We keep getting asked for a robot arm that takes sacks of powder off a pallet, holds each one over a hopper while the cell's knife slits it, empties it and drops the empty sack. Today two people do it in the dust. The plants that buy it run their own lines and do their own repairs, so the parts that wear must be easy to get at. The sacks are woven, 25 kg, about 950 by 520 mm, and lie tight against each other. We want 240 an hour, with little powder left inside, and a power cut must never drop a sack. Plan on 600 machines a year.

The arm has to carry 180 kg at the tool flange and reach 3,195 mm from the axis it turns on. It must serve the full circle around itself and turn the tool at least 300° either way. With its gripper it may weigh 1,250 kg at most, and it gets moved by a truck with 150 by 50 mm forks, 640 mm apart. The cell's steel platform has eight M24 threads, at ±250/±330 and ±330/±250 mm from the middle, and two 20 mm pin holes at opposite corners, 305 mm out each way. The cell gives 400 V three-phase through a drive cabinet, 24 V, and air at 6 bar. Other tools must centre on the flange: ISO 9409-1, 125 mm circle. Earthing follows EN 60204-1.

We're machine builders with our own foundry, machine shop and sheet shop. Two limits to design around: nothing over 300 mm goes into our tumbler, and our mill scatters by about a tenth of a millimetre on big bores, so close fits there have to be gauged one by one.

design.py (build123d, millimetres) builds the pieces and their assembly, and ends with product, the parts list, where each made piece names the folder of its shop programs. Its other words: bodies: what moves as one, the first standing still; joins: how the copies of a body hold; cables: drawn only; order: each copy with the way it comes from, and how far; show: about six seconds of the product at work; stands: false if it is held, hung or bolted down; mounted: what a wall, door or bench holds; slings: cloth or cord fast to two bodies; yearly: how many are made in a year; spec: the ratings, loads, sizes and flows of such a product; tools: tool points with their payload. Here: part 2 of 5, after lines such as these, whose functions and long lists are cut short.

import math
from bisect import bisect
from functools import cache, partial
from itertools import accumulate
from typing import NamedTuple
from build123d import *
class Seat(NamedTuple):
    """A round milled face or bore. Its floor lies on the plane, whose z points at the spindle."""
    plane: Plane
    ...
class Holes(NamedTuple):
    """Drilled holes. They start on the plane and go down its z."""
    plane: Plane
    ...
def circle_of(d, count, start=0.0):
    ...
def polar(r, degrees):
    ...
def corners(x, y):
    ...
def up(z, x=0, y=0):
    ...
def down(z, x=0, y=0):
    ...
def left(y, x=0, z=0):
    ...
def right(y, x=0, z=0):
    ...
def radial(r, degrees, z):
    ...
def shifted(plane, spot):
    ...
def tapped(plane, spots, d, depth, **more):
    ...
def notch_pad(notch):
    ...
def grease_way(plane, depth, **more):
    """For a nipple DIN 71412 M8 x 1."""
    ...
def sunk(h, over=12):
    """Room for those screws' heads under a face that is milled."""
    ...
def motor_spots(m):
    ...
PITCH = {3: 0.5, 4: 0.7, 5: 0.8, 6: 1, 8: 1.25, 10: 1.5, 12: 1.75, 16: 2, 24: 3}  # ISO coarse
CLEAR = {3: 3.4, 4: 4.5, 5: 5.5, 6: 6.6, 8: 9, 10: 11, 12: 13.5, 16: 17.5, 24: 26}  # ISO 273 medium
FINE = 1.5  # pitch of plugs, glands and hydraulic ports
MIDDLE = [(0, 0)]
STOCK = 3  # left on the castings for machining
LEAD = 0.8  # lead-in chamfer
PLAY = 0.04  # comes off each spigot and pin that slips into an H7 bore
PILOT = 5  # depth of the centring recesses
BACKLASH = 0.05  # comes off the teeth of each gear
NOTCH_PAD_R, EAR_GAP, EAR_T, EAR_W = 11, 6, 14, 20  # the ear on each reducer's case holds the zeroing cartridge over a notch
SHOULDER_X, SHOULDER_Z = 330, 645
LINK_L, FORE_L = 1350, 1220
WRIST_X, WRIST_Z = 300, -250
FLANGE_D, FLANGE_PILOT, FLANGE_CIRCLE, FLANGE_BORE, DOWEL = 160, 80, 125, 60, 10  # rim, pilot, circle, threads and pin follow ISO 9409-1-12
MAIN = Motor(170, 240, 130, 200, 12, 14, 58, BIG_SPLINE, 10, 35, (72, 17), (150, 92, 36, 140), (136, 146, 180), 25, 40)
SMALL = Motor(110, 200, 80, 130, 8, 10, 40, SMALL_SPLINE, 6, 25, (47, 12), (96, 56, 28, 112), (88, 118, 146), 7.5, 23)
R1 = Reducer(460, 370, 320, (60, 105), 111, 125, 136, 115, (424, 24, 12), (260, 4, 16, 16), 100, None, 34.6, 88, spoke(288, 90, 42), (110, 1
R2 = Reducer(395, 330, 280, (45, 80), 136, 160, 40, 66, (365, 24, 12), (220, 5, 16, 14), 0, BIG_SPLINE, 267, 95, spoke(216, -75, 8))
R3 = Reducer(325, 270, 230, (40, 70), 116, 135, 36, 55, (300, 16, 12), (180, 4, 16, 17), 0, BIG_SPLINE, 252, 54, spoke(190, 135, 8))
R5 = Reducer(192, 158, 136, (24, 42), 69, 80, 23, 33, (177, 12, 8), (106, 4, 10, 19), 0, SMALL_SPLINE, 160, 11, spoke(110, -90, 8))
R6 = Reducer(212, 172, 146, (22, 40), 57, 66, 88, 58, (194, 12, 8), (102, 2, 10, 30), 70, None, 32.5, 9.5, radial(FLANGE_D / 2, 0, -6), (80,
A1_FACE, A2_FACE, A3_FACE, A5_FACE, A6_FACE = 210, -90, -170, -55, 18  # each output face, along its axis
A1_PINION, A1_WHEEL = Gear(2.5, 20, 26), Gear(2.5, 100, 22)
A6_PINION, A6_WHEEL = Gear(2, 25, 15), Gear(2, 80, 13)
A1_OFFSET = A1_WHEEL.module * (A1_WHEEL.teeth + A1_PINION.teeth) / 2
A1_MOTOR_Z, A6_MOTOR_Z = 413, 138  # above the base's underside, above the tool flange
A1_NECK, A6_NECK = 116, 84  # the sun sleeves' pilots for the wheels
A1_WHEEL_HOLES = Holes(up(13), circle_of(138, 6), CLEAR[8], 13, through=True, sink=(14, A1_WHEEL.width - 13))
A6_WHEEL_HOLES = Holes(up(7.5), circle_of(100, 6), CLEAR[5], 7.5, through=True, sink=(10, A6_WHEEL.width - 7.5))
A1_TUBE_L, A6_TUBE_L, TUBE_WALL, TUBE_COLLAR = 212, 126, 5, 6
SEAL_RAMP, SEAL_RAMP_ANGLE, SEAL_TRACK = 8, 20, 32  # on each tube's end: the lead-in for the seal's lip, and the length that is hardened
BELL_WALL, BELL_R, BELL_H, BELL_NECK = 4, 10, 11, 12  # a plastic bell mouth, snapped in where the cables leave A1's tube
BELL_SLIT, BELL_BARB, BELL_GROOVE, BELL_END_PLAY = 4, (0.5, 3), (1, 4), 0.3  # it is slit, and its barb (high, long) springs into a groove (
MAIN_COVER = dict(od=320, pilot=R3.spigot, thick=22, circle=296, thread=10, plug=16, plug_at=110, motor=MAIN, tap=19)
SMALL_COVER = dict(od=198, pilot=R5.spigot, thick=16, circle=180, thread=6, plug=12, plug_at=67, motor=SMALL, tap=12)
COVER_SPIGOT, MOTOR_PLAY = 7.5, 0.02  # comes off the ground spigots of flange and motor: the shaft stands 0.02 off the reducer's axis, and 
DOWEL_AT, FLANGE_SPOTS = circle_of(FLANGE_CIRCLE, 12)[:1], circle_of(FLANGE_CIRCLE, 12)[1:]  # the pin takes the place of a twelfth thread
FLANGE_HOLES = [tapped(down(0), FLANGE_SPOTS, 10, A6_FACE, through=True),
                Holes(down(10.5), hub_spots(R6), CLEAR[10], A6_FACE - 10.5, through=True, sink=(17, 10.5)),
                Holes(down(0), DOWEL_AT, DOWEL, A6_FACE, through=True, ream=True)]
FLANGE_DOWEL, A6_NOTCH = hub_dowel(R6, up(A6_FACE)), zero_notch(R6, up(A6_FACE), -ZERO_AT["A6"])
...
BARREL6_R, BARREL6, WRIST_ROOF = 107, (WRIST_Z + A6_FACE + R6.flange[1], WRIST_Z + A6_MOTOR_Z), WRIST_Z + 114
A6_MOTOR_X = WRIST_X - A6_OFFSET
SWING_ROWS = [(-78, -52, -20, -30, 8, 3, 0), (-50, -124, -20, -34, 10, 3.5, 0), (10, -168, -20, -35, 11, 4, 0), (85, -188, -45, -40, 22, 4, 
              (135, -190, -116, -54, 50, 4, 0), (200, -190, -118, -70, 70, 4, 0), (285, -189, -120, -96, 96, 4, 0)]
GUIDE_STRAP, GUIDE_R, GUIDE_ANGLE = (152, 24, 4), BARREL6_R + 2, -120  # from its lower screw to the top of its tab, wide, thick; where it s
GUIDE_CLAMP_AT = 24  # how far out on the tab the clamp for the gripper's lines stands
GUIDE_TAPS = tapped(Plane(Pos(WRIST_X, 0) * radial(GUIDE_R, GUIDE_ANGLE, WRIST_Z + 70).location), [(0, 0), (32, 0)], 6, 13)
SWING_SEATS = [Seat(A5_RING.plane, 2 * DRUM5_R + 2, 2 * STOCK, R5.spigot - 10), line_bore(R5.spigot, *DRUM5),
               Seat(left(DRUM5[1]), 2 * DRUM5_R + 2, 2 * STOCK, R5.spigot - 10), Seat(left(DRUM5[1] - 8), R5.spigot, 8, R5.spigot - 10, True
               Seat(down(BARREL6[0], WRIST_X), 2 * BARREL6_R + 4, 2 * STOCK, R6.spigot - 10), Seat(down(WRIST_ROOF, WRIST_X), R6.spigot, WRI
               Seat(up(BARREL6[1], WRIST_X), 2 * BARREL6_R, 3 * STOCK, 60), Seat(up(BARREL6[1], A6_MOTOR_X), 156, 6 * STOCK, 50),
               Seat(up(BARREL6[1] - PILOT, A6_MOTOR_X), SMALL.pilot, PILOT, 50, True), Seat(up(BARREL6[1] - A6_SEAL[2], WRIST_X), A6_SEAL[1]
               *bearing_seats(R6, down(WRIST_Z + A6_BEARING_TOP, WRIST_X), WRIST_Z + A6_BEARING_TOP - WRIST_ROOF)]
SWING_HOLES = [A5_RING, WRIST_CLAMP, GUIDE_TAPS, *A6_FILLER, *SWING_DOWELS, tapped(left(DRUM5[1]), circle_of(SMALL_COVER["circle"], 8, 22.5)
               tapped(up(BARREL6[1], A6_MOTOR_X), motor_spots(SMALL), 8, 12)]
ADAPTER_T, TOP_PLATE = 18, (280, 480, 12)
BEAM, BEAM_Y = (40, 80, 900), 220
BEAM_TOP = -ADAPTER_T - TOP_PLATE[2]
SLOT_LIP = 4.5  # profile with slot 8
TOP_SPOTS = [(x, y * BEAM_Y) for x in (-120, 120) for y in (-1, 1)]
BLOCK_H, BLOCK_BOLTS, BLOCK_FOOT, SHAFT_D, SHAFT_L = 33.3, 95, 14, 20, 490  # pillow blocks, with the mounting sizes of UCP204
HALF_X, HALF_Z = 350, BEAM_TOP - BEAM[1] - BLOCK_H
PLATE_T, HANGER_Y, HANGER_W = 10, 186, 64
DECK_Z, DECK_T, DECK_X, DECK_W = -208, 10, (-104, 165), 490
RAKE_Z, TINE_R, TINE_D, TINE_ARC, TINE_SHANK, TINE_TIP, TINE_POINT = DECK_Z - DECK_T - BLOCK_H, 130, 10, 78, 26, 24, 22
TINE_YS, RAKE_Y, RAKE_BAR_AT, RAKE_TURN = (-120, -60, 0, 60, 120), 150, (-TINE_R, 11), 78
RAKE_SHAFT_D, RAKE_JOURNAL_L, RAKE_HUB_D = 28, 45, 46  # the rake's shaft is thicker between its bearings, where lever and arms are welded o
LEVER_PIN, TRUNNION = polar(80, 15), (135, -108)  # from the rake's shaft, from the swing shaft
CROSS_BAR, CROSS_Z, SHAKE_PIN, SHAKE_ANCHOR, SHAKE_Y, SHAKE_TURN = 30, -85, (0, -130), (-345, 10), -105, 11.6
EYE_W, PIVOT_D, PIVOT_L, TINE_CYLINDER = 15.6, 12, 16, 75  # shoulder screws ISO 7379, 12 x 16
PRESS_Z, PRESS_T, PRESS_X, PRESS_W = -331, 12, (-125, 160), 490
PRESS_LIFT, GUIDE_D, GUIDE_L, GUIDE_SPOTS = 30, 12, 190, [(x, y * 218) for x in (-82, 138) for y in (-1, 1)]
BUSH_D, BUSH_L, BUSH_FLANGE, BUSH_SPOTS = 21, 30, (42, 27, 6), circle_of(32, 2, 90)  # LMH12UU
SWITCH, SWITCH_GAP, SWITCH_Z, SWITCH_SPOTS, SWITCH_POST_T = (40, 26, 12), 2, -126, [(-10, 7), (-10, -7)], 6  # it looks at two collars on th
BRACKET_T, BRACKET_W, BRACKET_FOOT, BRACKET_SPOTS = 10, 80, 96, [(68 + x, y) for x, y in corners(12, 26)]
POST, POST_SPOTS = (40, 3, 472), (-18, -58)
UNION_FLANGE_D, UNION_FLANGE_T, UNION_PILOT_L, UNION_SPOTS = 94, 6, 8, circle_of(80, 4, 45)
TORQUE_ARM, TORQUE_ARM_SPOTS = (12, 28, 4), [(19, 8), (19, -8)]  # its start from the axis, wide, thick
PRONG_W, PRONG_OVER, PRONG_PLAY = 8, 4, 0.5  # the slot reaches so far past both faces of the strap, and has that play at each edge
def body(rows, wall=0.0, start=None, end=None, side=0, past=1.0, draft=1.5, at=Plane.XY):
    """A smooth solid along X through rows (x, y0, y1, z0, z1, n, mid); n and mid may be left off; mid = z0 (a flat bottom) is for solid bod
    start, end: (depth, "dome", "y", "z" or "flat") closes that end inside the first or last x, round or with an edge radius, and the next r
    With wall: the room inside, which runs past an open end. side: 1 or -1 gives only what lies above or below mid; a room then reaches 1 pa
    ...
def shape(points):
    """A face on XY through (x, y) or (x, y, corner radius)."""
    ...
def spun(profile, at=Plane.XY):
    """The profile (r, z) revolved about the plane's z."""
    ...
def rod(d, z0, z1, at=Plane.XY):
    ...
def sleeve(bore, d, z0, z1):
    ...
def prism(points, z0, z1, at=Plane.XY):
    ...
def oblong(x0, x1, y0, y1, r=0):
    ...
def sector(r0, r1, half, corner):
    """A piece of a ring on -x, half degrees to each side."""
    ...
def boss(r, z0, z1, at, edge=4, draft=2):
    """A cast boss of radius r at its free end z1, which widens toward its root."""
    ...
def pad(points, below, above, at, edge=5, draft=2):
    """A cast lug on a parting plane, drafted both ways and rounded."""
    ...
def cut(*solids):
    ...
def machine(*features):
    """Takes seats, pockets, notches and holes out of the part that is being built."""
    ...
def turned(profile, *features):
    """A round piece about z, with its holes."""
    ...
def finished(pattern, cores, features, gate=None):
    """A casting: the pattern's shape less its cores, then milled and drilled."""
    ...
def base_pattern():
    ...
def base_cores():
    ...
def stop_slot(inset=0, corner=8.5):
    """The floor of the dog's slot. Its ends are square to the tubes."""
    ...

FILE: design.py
def make_base_frame():
    underside, slot = Seat(down(0), 1.5 * BASE_W, STOCK), stop_slot()
    with BuildPart() as base:
        add(finished(base_pattern(), base_cores(), [underside, *BASE_SEATS, KEEPER_FACE, notch_pad(A1_NOTCH), A1_NOTCH, BASE_ANCHORS, *BASE_HOLES]))
        extrude(slot, amount=STOP_SLOT_DEEP + 2 * STOCK, dir=(0, 0, 1), mode=Mode.SUBTRACT)
    return base.part


def column_hull(wall=0):
    return body(COLUMN_ROWS, wall, start=(46, "z"), draft=2, at=Plane.XZ)


@cache
def column_pattern():
    shoulder, near, far = right(0, SHOULDER_X, SHOULDER_Z), STOCK - DRUM2[0], -DRUM2[1] - STOCK
    with BuildPart() as column:
        add(column_hull())
        add(spun([(0, COLUMN_FOOT - 16), (COLUMN_R, COLUMN_FOOT - STOCK), (*DOME[0], 45), (*DOME[1], 80), (0, 460)]))
        fillet(column.edges(Select.NEW), 25)
        add(spun([(0, far), (160, far), (166, far + 6), (DRUM2_R - 2, far + 6, 14), (DRUM2_R + 1, 0), (DRUM2_R, near), (0, near)], shoulder))
        add(boss(BOSS_R - 4, 0, STOCK - BOSS_FACE, right(0, PIVOT_X, PIVOT_Z), draft=1.5))
        add(spun([(0, 0), (BOSS_R - 4 + (STOCK - BOSS_FACE) * math.tan(math.radians(1.5)), 0), (BOSS_R - 1, 44, 24), (0, 44)], left(0, PIVOT_X, PIVOT_Z)))
        add(spun([(0, 570), (58, 570), (58, BOX_AT[2] + STOCK), (0, BOX_AT[2] + 2 * STOCK)], up(0, BOX_AT[0])))
        add(boss(11 - STOCK, -8, STOCK, WELL_SEAT.plane, 2, 45))
        add(pad(oblong(-29, 29, -14, 14, 13), 0, 20, TAIL_STRAP_TAPS.plane.offset(-20), 2, 5))
        for way, a in A2_STOP_ANGLES.items():
            face, near, far = Plane(shoulder.location * Rot(0, 0, a)), A2_STOP_R - 39, A2_STOP_R + 37
            sided = lambda points: [(x, way * y, r) for x, y, r in points][::way]
            add(pad(sided([(186, -1, 8), (far + 1, -1, 7), (far + 1, 42, 18), (146, 124, 8)]), 70, 24, face, 3, LUG_DRAFT))
            add(pad(sided([(near, 0, 6), (far, 0, 6), (far, 41, 18), (near, 80, 8)]), 0, A2_BUFFER[0] / 2 - A2_STOP_Y, face, 3, LUG_DRAFT))
    return column.part


@cache
def column_cores():
    shoulder = right(0, SHOULDER_X, SHOULDER_Z)
    with BuildPart() as room:
        add(column_hull(COLUMN_WALL))
        add(prism([(-272, -118, 70), (-60, -118, 150), (72, -62, 40), (72, 84, 40), (-60, 118, 150), (-272, 118, 70)], DECK - 2, 790))  # well for the A1 motor and the harness
        add(prism(oblong(-402, -322, -100, -24, 24), 380, 490))  # the harness's window, under the tail
        add(prism(oblong(-A1_OFFSET - 56, 56 - A1_OFFSET, 572, 700, 20), -170, -60, Plane.XZ))  # notch for the motor's plugs
        add(spun([(0, 0), (36, 0), (34, 135, 8), (26, 143), (25, 240), (0, 240)], right(0, PIVOT_X, PIVOT_Z)))
        cut(prism([(-400, 300), (400, 300), (400, 480), (214, 480), (214, DECK, 20), (-400, DECK)], -200, 200, Plane.XZ), boss(112, 372, A1_MOTOR_Z + STOCK, up(0, -A1_OFFSET), 2), boss(72, 372, A1_MOTOR_Z + STOCK, Plane.XY, 2),
            spun([(0, -200), (190, -200), (190, -40), (204, -20), (226, -4), (230, 200), (0, 200)], shoulder))
    with BuildPart() as gears:
        add(spun([(0, 280), (R1.spigot / 2 - STOCK, 280), (R1.spigot / 2 - STOCK, GEAR_ROOF, GEAR_COVE), (128, GEAR_ROOF, 5), (120, BEARING_BOSS, 5), (49, BEARING_BOSS), (48, DECK + 20), (0, DECK + 20)]))
        add(rod(MAIN.pilot - 2 * STOCK, BEARING_BOSS - 6, DECK + 20, up(0, -A1_OFFSET)))
    step = -(A2_FACE + R2.back)
    bore = spun([(0, -130), (R3.spigot / 2 - STOCK, -130), (R3.spigot / 2 - STOCK, step), (R2.spigot / 2 - STOCK, step), (R2.spigot / 2 - STOCK, STOCK - DRUM2[0] - 1),
                 (DRUM2_R + 6, STOCK - DRUM2[0] - 1), (DRUM2_R + 12, 110), (0, 110)], shoulder)
    return [room.part, gears.part, bore]


def make_rotating_column():
    return finished(column_pattern(), column_cores(), [*COLUMN_SEATS, WELL_SEAT, *COLUMN_HOLES, DECK_TOOLING, COLUMN_TOOLING, sunk(COLUMN_TOOLING)])


def link_body(wall=0):
    outline = Face(shape(LINK_OUTLINE).outer_wire().offset_2d(-wall)) if wall else shape(LINK_OUTLINE)
    sides = [(x, y + way * wall, *r) for way, points in ((1, LINK_INNER), (-1, LINK_OUTER)) for x, y, *r in points]
    with BuildPart() as link:
        for way in (1, -1):
            extrude(right(-LINK_PARTING) * outline, amount=140, dir=(0, way, 0), taper=LINK_DRAFT)
        add(prism(sides, -400, 400, down(0)), mode=Mode.INTERSECT)
        flanks = [e for f in link.faces() if abs(f.normal_at().Y) < 0.3 for e in f.edges()]
        fillet([e for f in link.faces() if abs(f.normal_at().Y) > 0.3 for e in f.edges() if e in flanks], LINK_EDGE - wall / 2)
    return link.part


def link_flute():
    """The shallow hollow along the outer face, which runs out toward the shoulder."""
    start, end = (Vector(x, LINK_FACE + deep - FLUTE_R, z) for x, z, deep in FLUTE_ENDS)
    long = (end - start).length
    return spun([(0, 0), (FLUTE_R, 0), (FLUTE_R, long, 3), (FLUTE_R - 10, long + 5), (0, long + 5)], Plane(start, z_dir=end - start))


def buffer_lug():
    """A wedge between the seats of A2's buffers, which stands on the rib inside."""
    root, half = right(BUFFER_RIB[2] + 30), A2_BUFFER[0] / 2 + 5
    below = (A2_STOP_Y - root.origin.Y) / math.cos(math.radians(LUG_DRAFT))
    foot = [seat.plane.from_local_coords((x, -below)) for seat in A2_BUFFERS for x in (-half, half)]
    return pad([(p.X, -p.Z, 5) for p in foot], 0, below + half - 2, left(root.origin.Y), 2, LUG_DRAFT)


def buffer_rib():
    x0, x1, crest = BUFFER_RIB
    return prism(oblong(x0, x1, crest, A2_FACE, 10), -300, 300)


def eye_horn():
    """What the core leaves standing round the eye: both cheeks, a web under them from wall to wall, and an end wall, which tie them to the hub"""
    floor, cheek = EYE_Z - LUG_R - EYE_WEB, -BALANCE_Y - FORK_GAP / 2 - 42
    with BuildPart() as horn:
        add(prism([(-200, floor), (60, floor, 30), (130, 200), (130, 320), (-200, 320)], 50, 400, Plane.XZ))
        cut(pad(oblong(EYE_X - 36, 200, floor + EYE_WEB, 300, 20), 0, cheek - 40, right(-40), 12, 0.5))
    return horn.part


@cache
def link_pattern():
    with BuildPart() as link:
        add(link_body())
        split(bisect_by=CHEEK_SLOPE, keep=Keep.BOTTOM)
        add(pad([(*polar(r, a), 10) for r, a in ((180, 199), (257, 208), (257, 218), (180, 227))], 0, LINK_PARTING - 104, left(-LINK_PARTING)))  # nose on the hub
        add(buffer_lug())
        for notch in LINK_NOTCHES:
            add(boss(NOTCH_PAD_R, -34, STOCK, notch.plane, 2))
        cut(pad(oblong(102, 158, -160, 30, 27), 0, 16, left(LINK_FACE - 12), 3, 15), link_flute())
        add(boss(R2.carrier / 2 + 14, -24, PILOT + STOCK, left(A2_FACE), 2))
        add(boss(R3.carrier / 2 + 14, -22, PILOT + STOCK, left(A3_FACE, LINK_L), 2))
        for spot in LINK_PADS:
            add(boss(15, -24, 0, shifted(right(LINK_PAD_Y), spot), 3, 10))
        for plane, r in ((left(A2_FACE), 95), (left(A3_FACE, LINK_L), 60)):
            cut(spun([(0, -HUB_POCKET), (r - 6, -HUB_POCKET, 6), (r, 12), (0, 12)], plane))
    return link.part


@cache
def link_cores():
    with BuildPart() as room:
        add(link_body(LINK_WALL))
        split(bisect_by=Plane.YZ.offset(1262), keep=Keep.BOTTOM)
        split(bisect_by=CHEEK_SLOPE.offset(-LINK_WALL), keep=Keep.BOTTOM)
        cut(boss(165, 50, -MOUTH_FLOOR, Plane.XZ, 12), boss(135, 150, -RECESS_FLOOR, right(0, LINK_L), 12), eye_horn(), buffer_lug(), buffer_rib())
    with BuildPart() as mouth:
        add(prism([(-280, -260), (20, -260), (-60, -170, 70), (-52, -60, 300), (-76, 96, 100), (-100, 170, 60), (-92, 300), (-280, 300)], -MOUTH_FLOOR, 360, Plane.XZ))
        fillet(mouth.edges().group_by(Axis.Y)[-1], 16)
    with BuildPart() as fork:
        add(prism(oblong(-160, 72, EYE_Z - LUG_R, 320, 40), -BALANCE_Y - FORK_GAP / 2, -BALANCE_Y + FORK_GAP / 2, Plane.XZ))
        fillet(fork.edges().filter_by(Plane.XZ), 6)
        cut(*[boss(RING_ABUTMENT / 2, -STOCK, STOCK, seat.plane, 1, 10) for seat in FORK_BOSSES])
    with BuildPart() as recess:
        with BuildSketch(right(RECESS_FLOOR, LINK_L)):
            Circle(RECESS_R)
            add(shape([polar(RECESS_R - 1, 125), (-186, 42, 30), (-186, -42, 30), polar(RECESS_R - 1, -125)]))
        extrude(amount=120)
    return [room.part, mouth.part, fork.part, recess.part]


def make_link_arm():
    return finished(link_pattern(), link_cores(), [*LINK_SEATS, *FORK_BOSSES, *map(notch_pad, LINK_NOTCHES), *LINK_NOTCHES, *LINK_HOLES, *LINK_TOOLING])


@cache
def fore_pattern():
    with BuildPart() as fore:
        add(body(FORE_ROWS, end=(112, "y"), draft=2))
        add(spun([(0, DRUM3[0] - 14), (DRUM3_R, DRUM3[0] - 5, 4), (DRUM3_R + 2, -30, 200), (DRUM3_R - 2, DRUM3[1], 6), (0, DRUM3[1] + 9)], left(0)))
        fillet(fore.edges(Select.NEW), 12)
        add(spun([(0, -30), (R5.carrier / 2 + 13, -30), (R5.carrier / 2 + 13, PILOT + STOCK), (0, PILOT + STOCK + 4)], left(A5_FACE, FORE_L)))
        add(pad(oblong(FORE_GATE.origin.X - STOCK, -140, -98, -54, 6), 30, 84, Plane.XY, 3))
        add(boss(NOTCH_PAD_R, -12, STOCK, A5_NOTCH.plane, 2, 25))
        for (x, z), over in zip(A3_BUFFERS.spots, BUFFER_LUG_OVER):
            add(pad(oblong(x - 32, x + 32, *BUFFER_LUG_Y, 14), 0, z + over - BUFFER_LUG_Z, up(BUFFER_LUG_Z), 9, 1.5))
        for clamp in FORE_CLAMPS:
            add(boss(13, -14, 0, clamp.plane, 2, 30))
        add(boss(15, -30, 0, ELBOW_CLAMP.plane, 2, 30))
    return fore.part


def cable_way(y, long, high, more=0):
    x, r = long / 2 + more, high / 2 + more
    return oblong(-x, x, y - r, y + r, r - 1)


def lug_backing():
    """What the core leaves standing behind the front buffer's lug: it ties the lug to the drum, the roof and the far wall"""
    (end, face), (x0, x1), outside = LUG_PAD, LUG_WEB, BUFFER_LUG_Y[0]
    return prism([(0, outside), (end, outside), (end, face, 10), (x1, face, 10), (x1, DRUM3[1]), (x0, DRUM3[1]), (x0, face, 10), (0, face)], LUG_PAD_Z, DRUM3_R)


@cache
def fore_cores():
    with BuildPart() as room:
        add(body(FORE_ROWS, FORE_WALL, end=(112, "y"), draft=2))
        cut(spun([(0, -220), (186, -220), (184, -90, 10), (166, -70), (166, -30), (180, -20), (180, 120), (0, 120)], left(0)), boss(76, 0, 38 - A5_FACE, right(0, FORE_L), 8))
        cut(*[boss(CORE_BOSS[0], -20, CORE_BOSS[1], -mouth, 3, 5) for mouth in CORE_HOLES], lug_backing())
        for plane, *size in FORE_WINDOWS:
            add(prism(cable_way(*size), 0, 73, plane))
    bore = spun([(0, -190), (172, -190), (170, DRUM3[0] - STOCK), (R3.spigot / 2 - STOCK, DRUM3[0] - STOCK), (R3.spigot / 2 - STOCK, CUP_FLOOR + STOCK),
                 (164, CUP_FLOOR + STOCK), (166, 110), (0, 110)], left(0))
    return [room.part, bore]


def make_forearm():
    return finished(fore_pattern(), fore_cores(), [*FORE_SEATS, *CORE_SEATS[0], *CORE_SEATS[1], notch_pad(A5_NOTCH), A5_NOTCH, *FORE_HOLES, *FORE_TOOLING, *map(sunk, FORE_TOOLING)], FORE_GATE)

@cache
def swing_pattern():
    low, high = BARREL6[0] - STOCK, BARREL6[1] + STOCK
    with BuildPart() as swing:
        add(spun([(0, low - 9), (BARREL6_R, low - 9), (BARREL6_R, high + 5, 24), (0, high + 5)], up(0, WRIST_X)))
        add(spun([(0, low + 16), (56, low + 16, 10), (77, high - 35, 20), (77, high + 9), (0, high + 9)], up(0, A6_MOTOR_X)))
        add(prism([(-110, low), (0, low - 2.5), (110, low), (110, high), (0, high + 2.5), (-110, high)], 0, 2 * WRIST_X, Plane.YZ), mode=Mode.INTERSECT)  # draft
        add(body(SWING_ROWS, draft=2, at=Plane.XZ))
        add(spun([(0, DRUM5[0] - STOCK), (DRUM5_R - 1, DRUM5[0] - STOCK), (DRUM5_R, 0), (DRUM5_R - 1, DRUM5[1] + STOCK), (0, DRUM5[1] + STOCK)], left(0)))
        for spot in GUIDE_TAPS.spots:
            add(boss(9, -5, 0, shifted(GUIDE_TAPS.plane, spot), 1, 40))
    return swing.part


@cache
def swing_cores():
    low, high = BARREL6
    with BuildPart() as gears:
        add(spun([(0, low - 30), (R6.spigot / 2 - STOCK, low - 30), (R6.spigot / 2 - STOCK, WRIST_ROOF - STOCK), (38, WRIST_ROOF - STOCK), (38, high + 30), (0, high + 30)], up(0, WRIST_X)))
        add(spun([(0, high - 52), (32, high - 52, 6), (32, high + 30), (0, high + 30)], up(0, A6_MOTOR_X)))
        add(spun([(0, 0), (20, 0), (20, 90), (10, 150, 8), (0, 150)], Plane((225, 6, low + 38), z_dir=(-1, 0, 0))))
    return [gears.part, rod(R5.spigot - 2 * STOCK, -45, 70, left(0))]


def make_swing_frame():
    return finished(swing_pattern(), swing_cores(), SWING_SEATS + SWING_HOLES)


# ---------------------------------------------------------------- converter box
BOX_SEATS = [Seat(down(0), 230, STOCK), Seat(up(BOX[2]), 230, STOCK)]
BOX_SOCKETS = tapped(left(BOX[1] / 2 - 1.5, 0, BOX_SOCKET_Z), BOX_SOCKET_SPOTS, 16, BOX_WALL, pitch=FINE, through=True, sink=(22, 1.5))
BOX_HOLES = [Holes(down(0), BOX_SPOTS, CLEAR[6], BOX_WALL, through=True), tapped(down(0), BOARD_SPOTS, 3, BOX_WALL, through=True), tapped(up(BOX[2]), LID_SPOTS, 4, 11), BOX_SOCKETS]


def box_pattern(wall=0):
    x, y = BOX[0] / 2 - wall, BOX[1] / 2 - wall
    return pad(oblong(-x, x, -y, y, 9 - wall / 2), 0, BOX[2] + STOCK - (wall or -STOCK), down(BOX[2] + STOCK), 2, 1.2)


def box_cores():
    return [box_pattern(BOX_WALL) - [boss(6.5, BOX_WALL - 1, BOX[2] + 2 * STOCK, up(0, *spot), 0.5, 1) for spot in LID_SPOTS]]


def make_converter_box():
    return finished(box_pattern(), box_cores(), BOX_SEATS + BOX_HOLES)


def plate(points, thickness, *holes, windows=()):
    with BuildPart() as part:
        extrude(shape(points), amount=thickness, dir=(0, 0, 1))
        cut(*[prism(window, -1, thickness + 1) for window in windows])
        machine(*holes)
    return part.part


def through(spots, d, thickness, **more):
    return Holes(up(thickness), spots, d, thickness, through=True, **more)


def make_converter_lid():
    return plate(oblong(-BOX[0] / 2, BOX[0] / 2, -BOX[1] / 2, BOX[1] / 2, 9), LID_T, through(LID_SPOTS, CLEAR[4], LID_T))


def make_converter_gasket():
    x, y = BOX[0] / 2, BOX[1] / 2
    window = [p for a, b in corners(1, 1) for p in [(a * (x - BOX_WALL), b * (y - 23), 4), (a * (x - 23), b * (y - BOX_WALL), 4)][::a * b]]
    return plate(oblong(-x, x, -y, y, 9), GASKET_T, through(LID_SPOTS, CLEAR[4], GASKET_T), windows=[window])


def make_converter_board():
    return plate(oblong(-BOARD[0] / 2, BOARD[0] / 2, -BOARD[1] / 2, BOARD[1] / 2), BOARD[2], through(BOARD_SPOTS, 3.2, BOARD[2]))


# ---------------------------------------------------------------- bent sheet: middle line in x and z, thickness, inner radius
FORK_FOLD = ([(x * (FORK_W - FORK_T) / 2, z) for x, z in ((-1, FORK_H), (-1, FORK_T / 2), (1, FORK_T / 2), (1, FORK_H))], FORK_T, FORK_R)
HOOD_SIDE = [(HOOD_W / 2 + HOOD_FOOT, HOOD_T / 2), ((HOOD_W - HOOD_T) / 2, HOOD_T / 2), ((HOOD_W - HOOD_T) / 2, HOOD_H - HOOD_T / 2)]
HOOD_FOLD = ([(-x, z) for x, z in HOOD_SIDE] + HOOD_SIDE[::-1], HOOD_T, HOOD_T)
TRAY_FOLD = ([(HOOD_X[0] + PANEL_T, HOOD_T / 2), (HOOD_X[1] - HOOD_T / 2, HOOD_T / 2), (HOOD_X[1] - HOOD_T / 2, HOOD_H - HOOD_T)], HOOD_T, HOOD_T)
PANEL_TAPS = [tapped(down(0), [(y, -z) for y, z in PANEL_SOCKETS.values()], 20, PANEL_T, pitch=FINE, through=True),
              tapped(down(0, *MOTOR_SOCKET_AT), MOTOR_SOCKET_SPOTS, 4, PANEL_T, through=True), tapped(down(0), [(y, -z) for y, z in EARTH_STUDS.values()], 8, PANEL_T, through=True)]
HATCH_TAPS = [tapped(Plane((side * HOOD_W / 2, *HATCH_AT), (0, 1, 0), (side, 0, 0)), HATCH_SPOTS, 4, HOOD_T, through=True) for side in (1, -1)]
BRACKET_H = BEAM_TOP - HALF_Z - SHAKE_ANCHOR[1]
BRACKET_FOLD = ([(BRACKET_T / 2, -BRACKET_H - 20), (BRACKET_T / 2, -BRACKET_T / 2), (BRACKET_FOOT, -BRACKET_T / 2)], BRACKET_T, 13)
GUIDE_TAB = Plane((GUIDE_STRAP[0], 0, GUIDE_CLAMP_AT), (0, 1, 0), (1, 0, 0))
GUIDE_BEND = (GUIDE_STRAP[0] - GUIDE_STRAP[2] / 2, GUIDE_STRAP[2] / 2)
GUIDE_FOLD = ([(-GUIDE_STRAP[1] / 2, GUIDE_BEND[1]), GUIDE_BEND, (GUIDE_BEND[0], GUIDE_CLAMP_AT + GUIDE_STRAP[1] / 2)], GUIDE_STRAP[2], GUIDE_STRAP[2])
BRACKET_TAP = tapped(radial(0, 180, -BRACKET_H), MIDDLE, 10, BRACKET_T, through=True)


def folded(fold, y0, y1):
    """A strip from y0 to y1 with square bends."""
    path, t, r = fold
    ways = [(Vector(b) - Vector(a)).normalized() for a, b in zip(path, path[1:])]
    sides = {1: [], -1: []}
    for point, before, after in zip(path, [Vector(), *ways], [*ways, Vector()]):
        turn, out = before.cross(after).Z, Vector(0, 0, 1).cross(before + after) * (t / 2)
        for side, points in sides.items():
            p = Vector(point) + out * side
            points.append((p.X, p.Y, r if turn * side > 0 else r + t) if turn else (p.X, p.Y))
    return prism(sides[1] + sides[-1][::-1], -y1, -y0, Plane.XZ)


def make_fork_pocket():
    long, high, z = FORK_WINDOW
    half = [(FORK_FOOT / 2, -1), (FORK_FOOT / 2, FORK_R + FORK_T + 2), (FORK_TOP / 2, 50, 12), (FORK_TOP / 2, FORK_H, 20)]
    with BuildPart() as pocket:
        add(folded(FORK_FOLD, -FORK_TOP, FORK_TOP))
        add(prism(half + [(-y, *rest) for y, *rest in half[::-1]], -FORK_W, FORK_W, Plane.YZ), mode=Mode.INTERSECT)
        cut(prism(oblong(-long / 2, long / 2, z - high / 2, z + high / 2, 14), -FORK_W, FORK_W, Plane.YZ))
        machine(through(FORK_SPOTS, CLEAR[12], FORK_T))
    return pocket.part


def hatch(rim=0, x=0, y=0):
    wide, high = (size / 2 + rim for size in HATCH)
    return oblong(x - wide, x + wide, y - high, y + high, 8)


def hood_section():
    y, z = HOOD_W / 2 - HOOD_T, HOOD_H - HOOD_T
    return [(-y, 0), (y, 0), (y, z, HOOD_T), (-y, z, HOOD_T)]


def make_junction_hood():
    """Hood, tray and connector plate are welded all round into a dust-tight box."""
    with BuildPart() as hood:
        add(folded(HOOD_FOLD, *HOOD_X))
        cut(prism(hatch(0, *HATCH_AT), -HOOD_W, HOOD_W, Plane.YZ))
        machine(through([(y, x) for x, y in HOOD_SPOTS], CLEAR[8], HOOD_T), *HATCH_TAPS)
    return hood.part


def make_junction_tray():
    """Floor and inner wall of the junction box"""
    with BuildPart() as tray:
        add(folded(TRAY_FOLD, HOOD_T - HOOD_W / 2, HOOD_W / 2 - HOOD_T))
        fillet(tray.edges().filter_by(Axis.X).group_by(Axis.Z)[-1], HOOD_T)
        machine(through([(BASE_CLAMP.plane.origin.X, 0)], CLEAR[BASE_CLAMP.d], HOOD_T),
                Holes(Plane.YZ.offset(HOOD_X[1]), [(0, BASE_WINDOW_Z - BASE_T)], DUCT_SEAL[0], HOOD_T, through=True))
    return tray.part


def make_junction_cover():
    return plate(hatch(HATCH_RIM), HOOD_T, through(HATCH_SPOTS, CLEAR[4], HOOD_T))


def make_junction_gasket():
    return plate(hatch(HATCH_RIM), GASKET_T, through(HATCH_SPOTS, CLEAR[4], GASKET_T), windows=[hatch()])


def make_duct_seal():
    """It is laid round the cables, which pass below the duct's middle, and closes on them as the junction box squeezes it."""
    (piece, bundle), (_, d, z0, z1) = INSERTS["Riser insert"], DUCT_SEAL
    x = BASE_T + HOOD_T + CLAMPS[piece][2] - BASE_WINDOW_Z
    return fused([rod(d, z0, z1)], [rod(bundle, z0, z1, up(0, x)), prism(oblong(-d, x, -DUCT_SLIT / 2, DUCT_SLIT / 2), z0, z1)])


def make_harness_strap():
    long, wide, t = STRAP
    end = STRAP_CLAMP_AT + 12
    return plate(oblong(end - long, end, -wide / 2, wide / 2, 6), t, through(STRAP_TAPS.spots, CLEAR[6], t), through([(STRAP_CLAMP_AT, 0)], CLEAR[8], t))


def make_tail_strap():
    (x, z), t = TAIL_CLAMP_AT, STRAP[2]
    outline = [(24, -10, 8), (24, 10, 8), (-30, 10, 14), (x - 20, z, 8), (x, z - 20, 8), (-18, -10, 8)]
    return plate(outline, t, through(TAIL_STRAP_TAPS.spots, CLEAR[6], t), through([TAIL_CLAMP_AT], CLEAR[8], t))


def make_guide_strap():
    """Its tab carries the clamp that takes the pull of the gripper's lines."""
    long, wide, t = GUIDE_STRAP
    with BuildPart() as strap:
        add(folded(GUIDE_FOLD, -wide / 2, wide / 2))
        fillet(strap.edges().filter_by(Axis.Z).group_by(Axis.X)[0] + strap.edges().filter_by(Axis.X).group_by(Axis.Z)[-1], 8)
        machine(through(GUIDE_TAPS.spots, CLEAR[6], t), Holes(GUIDE_TAB, MIDDLE, CLEAR[8], t, through=True))
    return strap.part


def make_torque_arm():
    """About the A6 axis, with its fork toward +x."""
    (start, wide, t), slot = TORQUE_ARM, GUIDE_STRAP[1] / 2 + PRONG_PLAY
    root, tip, prong = GUIDE_R - PRONG_OVER, GUIDE_R + GUIDE_STRAP[2] + PRONG_OVER, slot + PRONG_W
    half = [(start, wide / 2, 3), (root - 2 * PRONG_W, wide / 2, 6), (root - PRONG_W, prong, 6), (tip, prong, 2), (tip, slot, 2), (root, slot, 2)]
    return plate(half + [(x, -y, r) for x, y, r in half[::-1]], t, through(TORQUE_ARM_SPOTS, CLEAR[4], t))


def dog_outlines():
    """Of the foot and of the horn, about the A1 axis."""
    half = (STOP_SLOT_W - DOG_PLAY) / 2
    return sector(STOP_R - half, STOP_R + half, DOG_HALF, 3), sector(DOG_HORN_R, STOP_LUG_R, DOG_HORN_HALF, 2)


def make_stop_dog():
    with BuildPart() as dog:
        for outline, high in zip(dog_outlines(), (DOG_FOOT_H, DOG_H)):
            extrude(outline, amount=high, dir=(0, 0, 1))
    return dog.part


def make_stop_keeper():
    """It holds the dog down in its slot."""
    with BuildPart() as keeper:
        extrude(sector(STOP_LUG_R + 1, KEEPER_R, KEEPER_HALF, 6), amount=KEEPER_T, dir=(0, 0, 1))
        machine(through(KEEPER_TAPS.spots, CLEAR[12], KEEPER_T))
    return keeper.part


def make_stop_tube():
    return square_tube(*STOP_TUBE[:2], 0, STOP_TUBE[2], STOP_TUBE_HOLE, STOP_TUBE_WAY)


def make_connector_plate():
    (y, z), (wide, high) = MOTOR_SOCKET_AT, MOTOR_SOCKET
    return plate(hood_section(), PANEL_T, *PANEL_TAPS, windows=[oblong(y - wide / 2, y + wide / 2, z - high / 2, z + high / 2, 2)])


def make_shake_bracket():
    with BuildPart() as bracket:
        add(folded(BRACKET_FOLD, -BRACKET_W / 2, BRACKET_W / 2))
        fillet(bracket.edges().filter_by(Axis.X).group_by(Axis.Z)[0], 20)
        machine(Holes(up(0), BRACKET_SPOTS, CLEAR[8], BRACKET_T, through=True), BRACKET_TAP)
    return bracket.part


# ---------------------------------------------------------------- turned pieces of the joints
def flank(steps, out, edge):
    """The outside (out = 1) or the bore (-1) of lengths of one diameter (d, z0, z1), in rising z, with every edge chamfered."""
    points = []
    for k, (d, z0, z1) in enumerate(steps):
        r = d / 2
        free = [not 0 <= n < len(steps) or (d - steps[n][0]) * out > 3 * edge for n in (k - 1, k + 1)]
        points += [(r - out * edge, z0), (r, z0 + edge)] if free[0] else [(r, z0)]
        points += [(r, z1 - edge), (r - out * edge, z1)] if free[1] else [(r, z1)]
    return points


def stepped(outside, inside=(), edge=LEAD):
    return flank(outside, 1, edge) + (flank(inside, -1, edge)[::-1] if inside else [(0, outside[-1][2]), (0, outside[0][1])])


def grooved(steps, *grooves, holes=()):
    with BuildPart() as part:
        revolve(Plane.XZ * shape(stepped(*steps)), Axis.Z)
        cut(*[spun(sleeve(d, 2 * d, z0, z1)) for d, z0, z1 in grooves])
        machine(*holes)
    return part.part


def cover_steps(c):
    return [(c["pilot"] - MOTOR_PLAY, -COVER_SPIGOT, 0), (c["od"], 0, c["thick"])], [(c["motor"].pilot, -COVER_SPIGOT, c["thick"])]


def cover_groove(c):
    """For an O-ring of 3 mm cord, ISO 3601."""
    return c["pilot"] - 4.8, -5.2, -1.2


def cover_holes(c):
    top, thick = up(c["thick"]), c["thick"] + COVER_SPIGOT
    return [through(circle_of(c["circle"], 8, 22.5), CLEAR[c["thread"]], c["thick"]), tapped(top, motor_spots(c["motor"]), c["motor"].thread, c["tap"]),
            tapped(top, circle_of(2 * c["plug_at"], 2, 90), c["plug"], thick, pitch=FINE, through=True)]


def motor_flange(c):
    return grooved(cover_steps(c), cover_groove(c), holes=cover_holes(c))


def make_motor_flange():
    return motor_flange(MAIN_COVER)


def make_wrist_motor_flange():
    return motor_flange(SMALL_COVER)


def tooth_outline(gear):
    """Involute teeth of 20 degrees, one of them on +x."""
    m, z = gear.module, gear.teeth
    pitch = m * z / 2
    base, root, tip = pitch * math.cos(math.radians(20)), pitch - 1.25 * m, pitch + m
    roll = lambda r: math.sqrt(max((r / base) ** 2 - 1, 0))
    unwound = lambda r: roll(r) - math.atan(roll(r))
    half = lambda r: math.degrees((math.pi * m / 2 - BACKLASH) / (2 * pitch) + unwound(pitch) - unwound(r))
    foot, edges = max(base, root), []
    for k in range(z):
        a = 360 * k / z
        for way in (-1, 1):
            flank = [polar(r, a + way * half(r)) for r in (foot, (foot + tip) / 2 - 0.1 * m, tip)]
            edges.append(Edge.make_three_point_arc(*flank))
            if root < base:
                edges.append(Edge.make_line(polar(root, a + way * half(root)), flank[0]))
        edges.append(Edge.make_three_point_arc(*(polar(tip, a + way * half(tip)) for way in (-1, 0, 1))))
        edges.append(Edge.make_line(polar(root, a + half(root)), polar(root, a + 360 / z - half(root))))
    return Face(Wire(edges))


def spline_outline(spline, play=0.0):
    minor, major, width = ((size - play) / 2 for size in spline)
    root, tip = (math.degrees(math.asin(width / r)) for r in (minor, major))
    return [polar(r, 60 * k + a) for k in range(6) for r, a in ((minor, -root), (major, -tip), (major, 0), (major, tip), (minor, root), (minor, 25), (minor, 35))]


def pinion_hub(gear, motor):
    """It reaches up to the shoulder of the motor's shaft."""
    return motor.journal + 3, gear.width, motor.shaft - 5


def spline_mouth(spline, z):
    """The countersink that leads a shaft into a splined hole which ends at z."""
    minor, major, _ = spline
    return spun([(0, z + minor / 2 - major / 2 - 1), (minor / 2 - 0.5, z + minor / 2 - major / 2 - 1), (major / 2 + 0.5, z), (0, z)])


def gear_blank(gear, *hub):
    """Its chamfers lead the teeth into mesh."""
    return [(gear.module * (gear.teeth + 2), 0, gear.width), *hub], 0.75 * gear.module


def toothed(gear):
    [(tips, z0, z1)], edge = gear_blank(gear)
    with BuildPart() as part:
        extrude(tooth_outline(gear), amount=gear.width, dir=(0, 0, 1))
        add(spun(stepped([(tips + 2, z0, z1)], edge=edge + 1)), mode=Mode.INTERSECT)
    return part.part


def pinion(gear, motor):
    d, z0, z1 = pinion_hub(gear, motor)
    with BuildPart() as part:
        add(toothed(gear))
        add(spun(stepped([(d, z0 / 2, z1)], edge=gear_blank(gear)[1])))
        cut(prism(spline_outline(motor.spline), -1, motor.shaft), spline_mouth(motor.spline, z1))
    return part.part


def wheel(gear, neck, holes):
    with BuildPart() as part:
        add(toothed(gear))
        cut(spun([(0, 0), *flank([(neck, 0, gear.width)], -1, LEAD), (0, gear.width)]))
        machine(holes)
    return part.part


def make_a1_pinion():
    return pinion(A1_PINION, MAIN)


def make_a6_pinion():
    return pinion(A6_PINION, SMALL)


def make_a1_wheel():
    return wheel(A1_WHEEL, A1_NECK, A1_WHEEL_HOLES)


def make_a6_wheel():
    return wheel(A6_WHEEL, A6_NECK, A6_WHEEL_HOLES)


def tube_steps(reducer, length):
    return [(reducer.bore + 8, 0, TUBE_COLLAR), (reducer.bore - PLAY, TUBE_COLLAR, length)], [(reducer.bore - 2 * TUBE_WALL, 0, length)]


def tube_groove(reducer):
    """For an O-ring of 3 mm cord, which seals the tube in the carrier."""
    return reducer.bore - 4.8, TUBE_COLLAR + 4, TUBE_COLLAR + 8


def tube_ramp(reducer, length):
    """Where the lead-in for the seal's lip starts and ends: (r, z)."""
    r = (reducer.bore - PLAY) / 2
    return [(r, length - SEAL_RAMP), (r - SEAL_RAMP * math.tan(math.radians(SEAL_RAMP_ANGLE)), length)]


def bell_groove(reducer, length):
    deep, wide = BELL_GROOVE
    return reducer.bore - 2 * (TUBE_WALL - deep), length - BELL_NECK - wide, length - BELL_NECK


def cable_tube(reducer, length, *grooves):
    """The seal runs on a hardened and ground track, as DIN 3760 asks."""
    ramp = tube_ramp(reducer, length)
    return fused([grooved(tube_steps(reducer, length), tube_groove(reducer))], [spun([*ramp, (reducer.bore, length), (reducer.bore, length - SEAL_RAMP)]), *[rod(*groove) for groove in grooves]])


def make_a1_cable_tube():
    return cable_tube(R1, A1_TUBE_L, bell_groove(R1, A1_TUBE_L))


def make_a6_cable_tube():
    return cable_tube(R6, A6_TUBE_L)


def bell_steps(reducer):
    seat = reducer.bore - 2 * TUBE_WALL
    bore, neck, (high, long) = seat - 2 * BELL_WALL, BELL_NECK + BELL_END_PLAY, BELL_BARB
    return [(seat + 2 * high, -neck - long, -neck), (seat + 0.1, -neck, 0), (bore + 2 * BELL_R + 6, 0, BELL_H)], [(bore, -neck - long, BELL_H)]


def bell_ramp(reducer):
    """Where the barb's lead-in starts and ends: (r, z)."""
    d, tip, _ = bell_steps(reducer)[0][0]
    return [(d / 2 - LEAD, tip), (d / 2, tip + 3 * LEAD)]


def bell_mouth(reducer):
    outside, inside = bell_steps(reducer)
    ring = turned([*bell_ramp(reducer), *flank(outside, 1, LEAD)[2:], (inside[0][0] / 2, BELL_H, BELL_R), *flank(inside, -1, LEAD)[1::-1]])
    return fused([ring], [prism(oblong(0, reducer.bore, -BELL_SLIT / 2, BELL_SLIT / 2), inside[0][1] - 1, BELL_H + 1)])


def make_a1_bell_mouth():
    return bell_mouth(R1)


FLANGE_STEPS = [(FLANGE_D, 0, A6_FACE + PILOT)], [(FLANGE_PILOT, 0, 8), (FLANGE_BORE, 8, A6_FACE), (R6.carrier, A6_FACE, A6_FACE + PILOT)]
ADAPTER_STEPS = [(178, 0, ADAPTER_T), (FLANGE_PILOT - PLAY, ADAPTER_T, ADAPTER_T + 6)], [(FLANGE_BORE, 0, ADAPTER_T + 6)]
ADAPTER_HOLES, ADAPTER_DOWEL = through(FLANGE_SPOTS, CLEAR[10], ADAPTER_T), Holes(down(0), DOWEL_AT, DOWEL, ADAPTER_T, through=True)


def make_tool_flange():
    return turned(stepped(*FLANGE_STEPS), *FLANGE_HOLES, FLANGE_DOWEL, A6_NOTCH)


def make_gripper_adapter():
    return fused([turned(stepped(*ADAPTER_STEPS), ADAPTER_HOLES)], [dowel_slot(ADAPTER_DOWEL, ADAPTER_T)])


# ---------------------------------------------------------------- counterbalance
# The barrel's nose is sealed on its outside and stops short of the bore's floor: the head is turned until the accumulators stand upright, and locked there by the nut.
BARREL_STEPS = [(BARREL_D, BARREL[0], BARREL_NOSE[1]), (BARREL_NOSE[0] - 2 * PLAY, BARREL_NOSE[1], BARREL[1])], [(BARREL_BORE, *BARREL)]
LOCK_NUT = (92, 12)  # DIN 981 KM14
BARREL_THREAD = (BARREL_NOSE[1], HEAD[0] - LOCK_NUT[1] - 4)
BARREL_VENT = tapped(radial(BARREL_D / 2, 0, 90), MIDDLE, 10, 8, pitch=1, through=True)
ROD_BUSH, ROD_WIPER = (36, 474, 489), (42, 501, HEAD[1])  # seats: diameter, from, to
HEAD_STEPS = ([(HEAD_FLATS - 2, HEAD[0], HEAD_BODY[0]), (HEAD_D, *HEAD_BODY), (HEAD_NOSE, HEAD_BODY[1], HEAD[1])],
              [(BARREL_D, HEAD[0], 415), (BARREL_NOSE[0], 415, BARREL[1] + 3), (50, BARREL[1] + 3, ROD_BUSH[1]), ROD_BUSH, (ROD_D + 0.4, ROD_BUSH[2], ROD_WIPER[1]), ROD_WIPER])
HEAD_RELIEF, HEAD_GLAND, ROD_SEAL = (BARREL_D + 1, 410, 415), (BARREL_NOSE[0] + 4.6, 418, 422), (40, 491, 497)  # grooves
HEAD_PORTS = [tapped(radial(HEAD_FLATS / 2, a, PORT_AT), MIDDLE, PORT, 23, pitch=FINE, through=True) for a in (0, 180)]
HEAD_CORNER = 30  # where the four corner flats begin
HEAD_SECTION = [p for x, y in corners(1, 1) for p in [(x * HEAD_FLATS / 2, y * HEAD_CORNER), (x * HEAD_CORNER, y * HEAD_FLATS / 2)][::x * y]]
HEAD_TAPPINGS = [tapped(radial((HEAD_FLATS / 2 + HEAD_CORNER) / math.sqrt(2), a, GAUGE_AT), MIDDLE, GAUGE_PORT, 30, pitch=FINE, through=True) for a in (225, -45)]
PISTON_STEPS, PISTON_SEAL = ([(BARREL_BORE - 0.4, 0, PISTON_L)], [(ROD_THREAD, 0, PISTON_L - 4), (ROD_THREAD + 1, PISTON_L - 4, PISTON_L)]), (45, 10, 26)
ROD_NECK, ROD_FLATS, ROD_FLATS_L = (30, ROD_L - 13), 27, 12  # the neck is thinner than the seal's lip, and its spanner flats lie outside the bellows
ROD_STEPS = [(ROD_THREAD, -ROD_END, 0), (ROD_D - 0.08, 0, ROD_NECK[1]), (*ROD_NECK, ROD_L), (ROD_THREAD, ROD_L, ROD_L + ROD_END)], []
ROD_RELIEFS = [(21, -4, 0), (21, ROD_L, ROD_L + 4)]
ROD_RAMP = [(d / 2, ROD_NECK[1] - (d - ROD_NECK[0]) / 2 / math.tan(math.radians(SEAL_RAMP_ANGLE))) for d in (ROD_D, ROD_NECK[0])]  # leads the seal on
ROD_FLAT_FACES = [radial(ROD_FLATS / 2, a, ROD_L - ROD_FLATS_L) for a in (90, -90)]
PISTON_KEY = Holes(down(0), circle_of(40, 2), 6, 6)  # for a pin spanner
ROD_EYE_TAP = tapped(down(-ROD_EYE_L), MIDDLE, ROD_THREAD, ROD_END + 2, pitch=ROD_PITCH)
ROD_EYE_SEATS = [Seat(left(-ROD_EYE_W / 2 - 1), ROLLER_SHOULDER, ROD_EYE_W + 1), Seat(left(-ROLLER_W / 2), ROLLER_SEAT, (ROD_EYE_W + ROLLER_W) / 2, ROLLER_SHOULDER, True)]
REAR_EYE_STEPS = [(REAR_EYE_D, -REAR_EYE_W / 2, REAR_EYE_W / 2)], [(ROLLER_SEAT, -REAR_EYE_W / 2, ROLLER_W / 2), (ROLLER_SHOULDER, ROLLER_W / 2, REAR_EYE_W / 2)]
REAR_JOURNAL = (REAR_PIN_OUT - ROLLER_W / 2, REAR_PIN_OUT + ROLLER_W / 2 - 0.5)  # it ends short, so that the cap clamps the inner ring
REAR_PIN_STEPS = [(REAR_PIN_D + 0.08, 2 - REAR_PIN_IN, 0), (REAR_PIN_D + 8, 0, 4), (58, 4, REAR_JOURNAL[0] - 2), (RING_ABUTMENT, REAR_JOURNAL[0] - 2, REAR_JOURNAL[0]), (PIN_D - PLAY, *REAR_JOURNAL)], []
REAR_PIN_TAPS = tapped(up(REAR_JOURNAL[1]), CAP_SPOTS, 8, 15)
REAR_EYE_GREASE = grease_way(down(-REAR_EYE_D / 2), (REAR_EYE_D - ROLLER_OD) / 2 + 1, through=True)
EYE_GREASE_Z = EYE_PIN_SEAT - BALANCE_Y
EYE_PIN_GREASE = [*grease_way(up(5), 7 - EYE_GREASE_Z), Holes(radial(EYE_PIN_D / 2, 90, EYE_GREASE_Z), MIDDLE, 3, EYE_PIN_D / 2 - 2, through=True)]  # out on the unloaded side
CAP_NECK, CAP_T = 22, 30
CAP_STEPS = [(RING_ABUTMENT, 0, CAP_NECK), (REAR_EYE_D - 2, CAP_NECK, CAP_T)], []
CAP_HOLES = through(CAP_SPOTS, CLEAR[8], CAP_T)
EYE_PIN_STEPS, EYE_PIN_HOLES = ([(EYE_PIN_D - PLAY, -EYE_PIN_L, 0), (EYE_PIN_HEAD, 0, 5)], []), through(EYE_PIN_SPOTS, CLEAR[6], 5)
SPACER_FLANGE = (FORK_BOSS_GAP - ROLLER_W) / 2 - EYE_FLOAT

EYE_SPACER_STEPS = [(PIN_D + 0.04, -SPACER_NECK, 0), (RING_ABUTMENT, 0, SPACER_FLANGE)], [(EYE_PIN_D + PLAY, -SPACER_NECK, SPACER_FLANGE)]  # the bore closes to size as it is pressed in


def make_balancer_barrel():
    return turned(stepped(*BARREL_STEPS), BARREL_VENT)


def make_balancer_head():
    with BuildPart() as head:
        add(spun(stepped(*HEAD_STEPS)))
        add(prism(HEAD_SECTION, *HEAD), mode=Mode.INTERSECT)
        cut(rod(*HEAD_RELIEF), rod(*HEAD_GLAND), rod(*ROD_SEAL))
        machine(*HEAD_PORTS, *HEAD_TAPPINGS)
    return head.part


def make_balancer_piston():
    return grooved(PISTON_STEPS, PISTON_SEAL, holes=[PISTON_KEY])


def make_balancer_rod():
    with BuildPart() as part:
        add(grooved(ROD_STEPS, *ROD_RELIEFS))
        cut(spun(ROD_RAMP + [(ROD_D, z) for _, z in ROD_RAMP[::-1]]))
        cut(*[prism(oblong(0, ROD_FLATS_L, -ROD_D / 2, ROD_D / 2), 0, 3, flat) for flat in ROD_FLAT_FACES])
    return part.part


def make_rear_eye():
    with BuildPart() as eye:
        add(spun(stepped(*REAR_EYE_STEPS), left(0)))
        split(bisect_by=up(BARREL[0]), keep=Keep.BOTTOM)  # the barrel is welded to this flat
        machine(*REAR_EYE_GREASE)
    return eye.part


def make_rod_eye():
    with BuildPart() as eye:
        with BuildSketch(Plane.XZ) as side:
            Circle(ROD_EYE_D / 2)
            Rectangle(ROD_EYE_W, ROD_EYE_L, align=(Align.CENTER, Align.MAX))
            fillet(side.vertices().group_by(Axis.Y)[1], 15)
        extrude(amount=ROD_EYE_W / 2, both=True)
        machine(*ROD_EYE_SEATS, ROD_EYE_TAP)
    return eye.part


def make_rear_pin():
    """It is pressed in up to its collar, and stays thick as far as the bearing. The shoulders outside the column are rounded."""
    inner = [(d / 2, z0) for d, z0, _ in REAR_PIN_STEPS[0][2:]]
    return turned([(*p, PIN_FILLET) if p in inner else p for p in stepped(*REAR_PIN_STEPS)], REAR_PIN_TAPS)


def make_rear_cap():
    return turned(stepped(*CAP_STEPS), CAP_HOLES)


def make_eye_spacer():
    return turned(stepped(*EYE_SPACER_STEPS))


def make_eye_pin():
    return turned(stepped(*EYE_PIN_STEPS), EYE_PIN_HOLES, *EYE_PIN_GREASE)


# ---------------------------------------------------------------- gripper
BRACKET_AT = Pos(HALF_X + SHAKE_ANCHOR[0], SHAKE_Y + PIVOT_L / 2 + BRACKET_T) * Rot(0, 0, -90)
TOP_TAPS = through([tuple((Rot(0, 0, a) * BRACKET_AT * Pos(*spot)).position)[:2] for a in (0, 180) for spot in BRACKET_SPOTS], 8, TOP_PLATE[2], pitch=PITCH[8])
UNION_TAPS = through(UNION_SPOTS, 5, TOP_PLATE[2], pitch=PITCH[5])
TOP_DOWEL = Holes(down(0), DOWEL_AT, DOWEL, TOP_PLATE[2], through=True, ream=True)
DECK_TAPS = through(corners(BLOCK_BOLTS / 2, BEAM_Y), 8, DECK_T, pitch=PITCH[8])
LEVER_TAP, LUG_TAP = (through([spot], 10, PLATE_T, pitch=PITCH[10]) for spot in (LEVER_PIN, SHAKE_PIN))
CHEEK_HOLE = through([TRUNNION], PIVOT_D, PLATE_T, ream=True)
SHAFT_STEPS, CROSS_WALL = [(SHAFT_D, -SHAFT_L / 2, SHAFT_L / 2)], 3
RAKE_SHOULDER = SHAFT_L / 2 - RAKE_JOURNAL_L
RAKE_SHAFT_STEPS = [(SHAFT_D - PLAY / 2, -SHAFT_L / 2, -RAKE_SHOULDER), (RAKE_SHAFT_D, -RAKE_SHOULDER, RAKE_SHOULDER), (SHAFT_D - PLAY / 2, RAKE_SHOULDER, SHAFT_L / 2)]
BUSH_TAPS = through([(x + u, y + v) for x, y in GUIDE_SPOTS for u, v in BUSH_SPOTS], 4, DECK_T, pitch=PITCH[4])
GUIDE_STEPS, GUIDE_ROD_TAPS = [(GUIDE_D, 0, GUIDE_L)], [tapped(end, MIDDLE, 6, 15) for end in (down(0), up(GUIDE_L))]
SWITCH_TAPS = through(SWITCH_SPOTS, 4, SWITCH_POST_T, pitch=PITCH[4])
PRESS_HOLES = through(GUIDE_SPOTS, CLEAR[6], PRESS_T)
RAKE_BAR_L, WELD_GAP = 2 * (RAKE_Y + PLATE_T), 0.2
RAKE_BAR_HOLES = Holes(radial(SHAFT_D / 2, 0, 0), [(y, 0) for y in TINE_YS], TINE_D + 0.1, SHAFT_D, through=True)
POST_HOLES = Holes(right(-POST[0] / 2), [(0, z) for z in POST_SPOTS], CLEAR[8], POST[0], through=True)
POST_WAYS = POST_HOLES._replace(d=17, depth=POST[1])  # the heads pass the outer wall and bear on the inner
POST_CLAMP, WELD_NUT_H = Holes(left(POST[0] / 2, 0, -250), MIDDLE, CLEAR[8], POST[1], through=True), 6.5  # a clamp on the near post's weld nut takes the pull of the gripper's lines


def make_top_plate():
    x, y, t = TOP_PLATE
    return plate(oblong(-x / 2, x / 2, -y / 2, y / 2, 6), t, through(MIDDLE, FLANGE_BORE, t), through(FLANGE_SPOTS, CLEAR[10], t), through(TOP_SPOTS, CLEAR[8], t), TOP_TAPS, UNION_TAPS, TOP_DOWEL)


def beam_section():
    """Outline and hollows of a 40 x 80 profile with slot 8."""
    x, y = BEAM[0] / 2, BEAM[1] / 2
    half = [(4.1, 0), (4.1, SLOT_LIP), (10, SLOT_LIP), (10, 7), (4.8, 12.2)]
    slot = [(-along, deep) for along, deep in half] + half[::-1]
    side = [(x, 2 - y), *[(x - deep, at + along) for at in (-x, x) for along, deep in slot], (x, y - 2), (x - 2, y), *[(-along, y - deep) for along, deep in slot], (2 - x, y)]
    hollow = [(17, -7.5), (17, 7.5), (11.5, 7.5), (5, 13)]
    return side + [(-a, -b) for a, b in side], [[(5, -13), (11.5, -7.5), *hollow, (-5, 13), (-11.5, 7.5), *[(-a, -b) for a, b in hollow]], *[[(a, at + b) for a, b in circle_of(6.8, 16)] for at in (-x, x)]]


def make_beam():
    outline, hollows = beam_section()
    return plate(outline, BEAM[2], windows=hollows)


def square_tube(side, wall, z0, z1, *holes):
    with BuildPart() as tube:
        with BuildSketch(up(z0)):
            RectangleRounded(side, side, 2 * wall)
            RectangleRounded(side - 2 * wall, side - 2 * wall, wall, mode=Mode.SUBTRACT)
        extrude(amount=z1 - z0)
        machine(*holes)
    return tube.part


def make_guide_post():
    return square_tube(*POST[:2], -POST[2], 0, POST_HOLES, POST_WAYS, POST_CLAMP)


def make_cross_bar():
    return square_tube(CROSS_BAR, CROSS_WALL, -HANGER_Y, HANGER_Y)


def make_hanger():
    half = [(72, DECK_Z), (72, DECK_Z + 12, 5), (HANGER_W / 2, DECK_Z + 45, 20), (HANGER_W / 2, 28, 26)]
    return plate(half + [(-x, *rest) for x, *rest in half[::-1]], PLATE_T, through(MIDDLE, SHAFT_D + WELD_GAP, PLATE_T),
                 through([SHAKE_PIN], 10, PLATE_T))  # lets a long bit reach the shake cylinder's pivot


def make_deck():
    half = [(DECK_X[1], DECK_W / 2, 10), (DECK_X[0], DECK_W / 2, 10), (DECK_X[0], 170, 10), (126, 170, 30)]
    return plate(half + [(x, -y, r) for x, y, r in half[::-1]], DECK_T, through(GUIDE_SPOTS, BUSH_D + 0.5, DECK_T), DECK_TAPS, BUSH_TAPS)


def make_cheek():
    x, z = TRUNNION
    return plate([(128, DECK_Z), (160, DECK_Z), (x + 25, z + 22, 20), (x - 24, z + 22, 18)], PLATE_T, CHEEK_HOLE)


def make_shake_lug():
    """It is threaded on the cross bar and welded all round it."""
    hole, r = (CROSS_BAR + WELD_GAP) / 2, CROSS_BAR / 2 + 10
    half = [(18, SHAKE_PIN[1] - 17, 14), (r, CROSS_Z - hole, 20), (r, CROSS_Z + r, 14)]
    return plate(half + [(-x, *rest) for x, *rest in half[::-1]], PLATE_T, LUG_TAP, windows=[oblong(-hole, hole, CROSS_Z - hole, CROSS_Z + hole, 2 * CROSS_WALL)])


def arm_plate(end, hole):
    with BuildPart() as arm:
        with BuildSketch() as outline:
            SlotCenterPoint(Vector(end) / 2, end, 38)
            Circle(RAKE_HUB_D / 2)
            fillet(outline.vertices().sort_by_distance(Vector(end) / 4)[:2], 10)
        extrude(amount=PLATE_T)
        machine(through(MIDDLE, RAKE_SHAFT_D + WELD_GAP, PLATE_T), hole)
    return arm.part


def make_rake_arm():
    return arm_plate(RAKE_BAR_AT, through([RAKE_BAR_AT], SHAFT_D + WELD_GAP, PLATE_T))


def make_rake_lever():
    return arm_plate(LEVER_PIN, LEVER_TAP)


def make_gripper_shaft():
    return turned(stepped(SHAFT_STEPS))


def make_rake_shaft():
    return turned(stepped(RAKE_SHAFT_STEPS))


def make_rake_bar():
    return turned(sleeve(0, SHAFT_D, -RAKE_BAR_L / 2, RAKE_BAR_L / 2), RAKE_BAR_HOLES)


def make_guide_rod():
    return turned(stepped(GUIDE_STEPS), *GUIDE_ROD_TAPS)


def make_switch_post():
    x, foot = SWITCH_SPOTS[0][0], SWITCH_Z - DECK_Z
    return plate([(x - 10, -16, 5), (x + 10, -16, 5), (x + 10, foot), (x - 10, foot)], SWITCH_POST_T, SWITCH_TAPS)


def make_tine():
    """Its arc lies about the rake's shaft, so that it slides in its own hole in the sack. Four ground facets make a needle point, at the origin."""
    r, bend = TINE_D / 2, Plane.YZ.offset(-TINE_TIP)
    about = Axis((-TINE_TIP, 0, TINE_R), (0, 1, 0))
    with BuildPart() as tine:
        add(rod(TINE_D, 0, TINE_TIP, bend))
        for y, z in circle_of(2 * TINE_POINT, 4, 45):
            split(bisect_by=Plane((0, 0, 0), z_dir=(r, y, z)), keep=Keep.BOTTOM)
        with BuildSketch(bend):
            Circle(r)
        revolve(axis=about, revolution_arc=TINE_ARC)
        add(rod(TINE_D, -TINE_SHANK, 0, bend).rotate(about, TINE_ARC))
    return tine.part
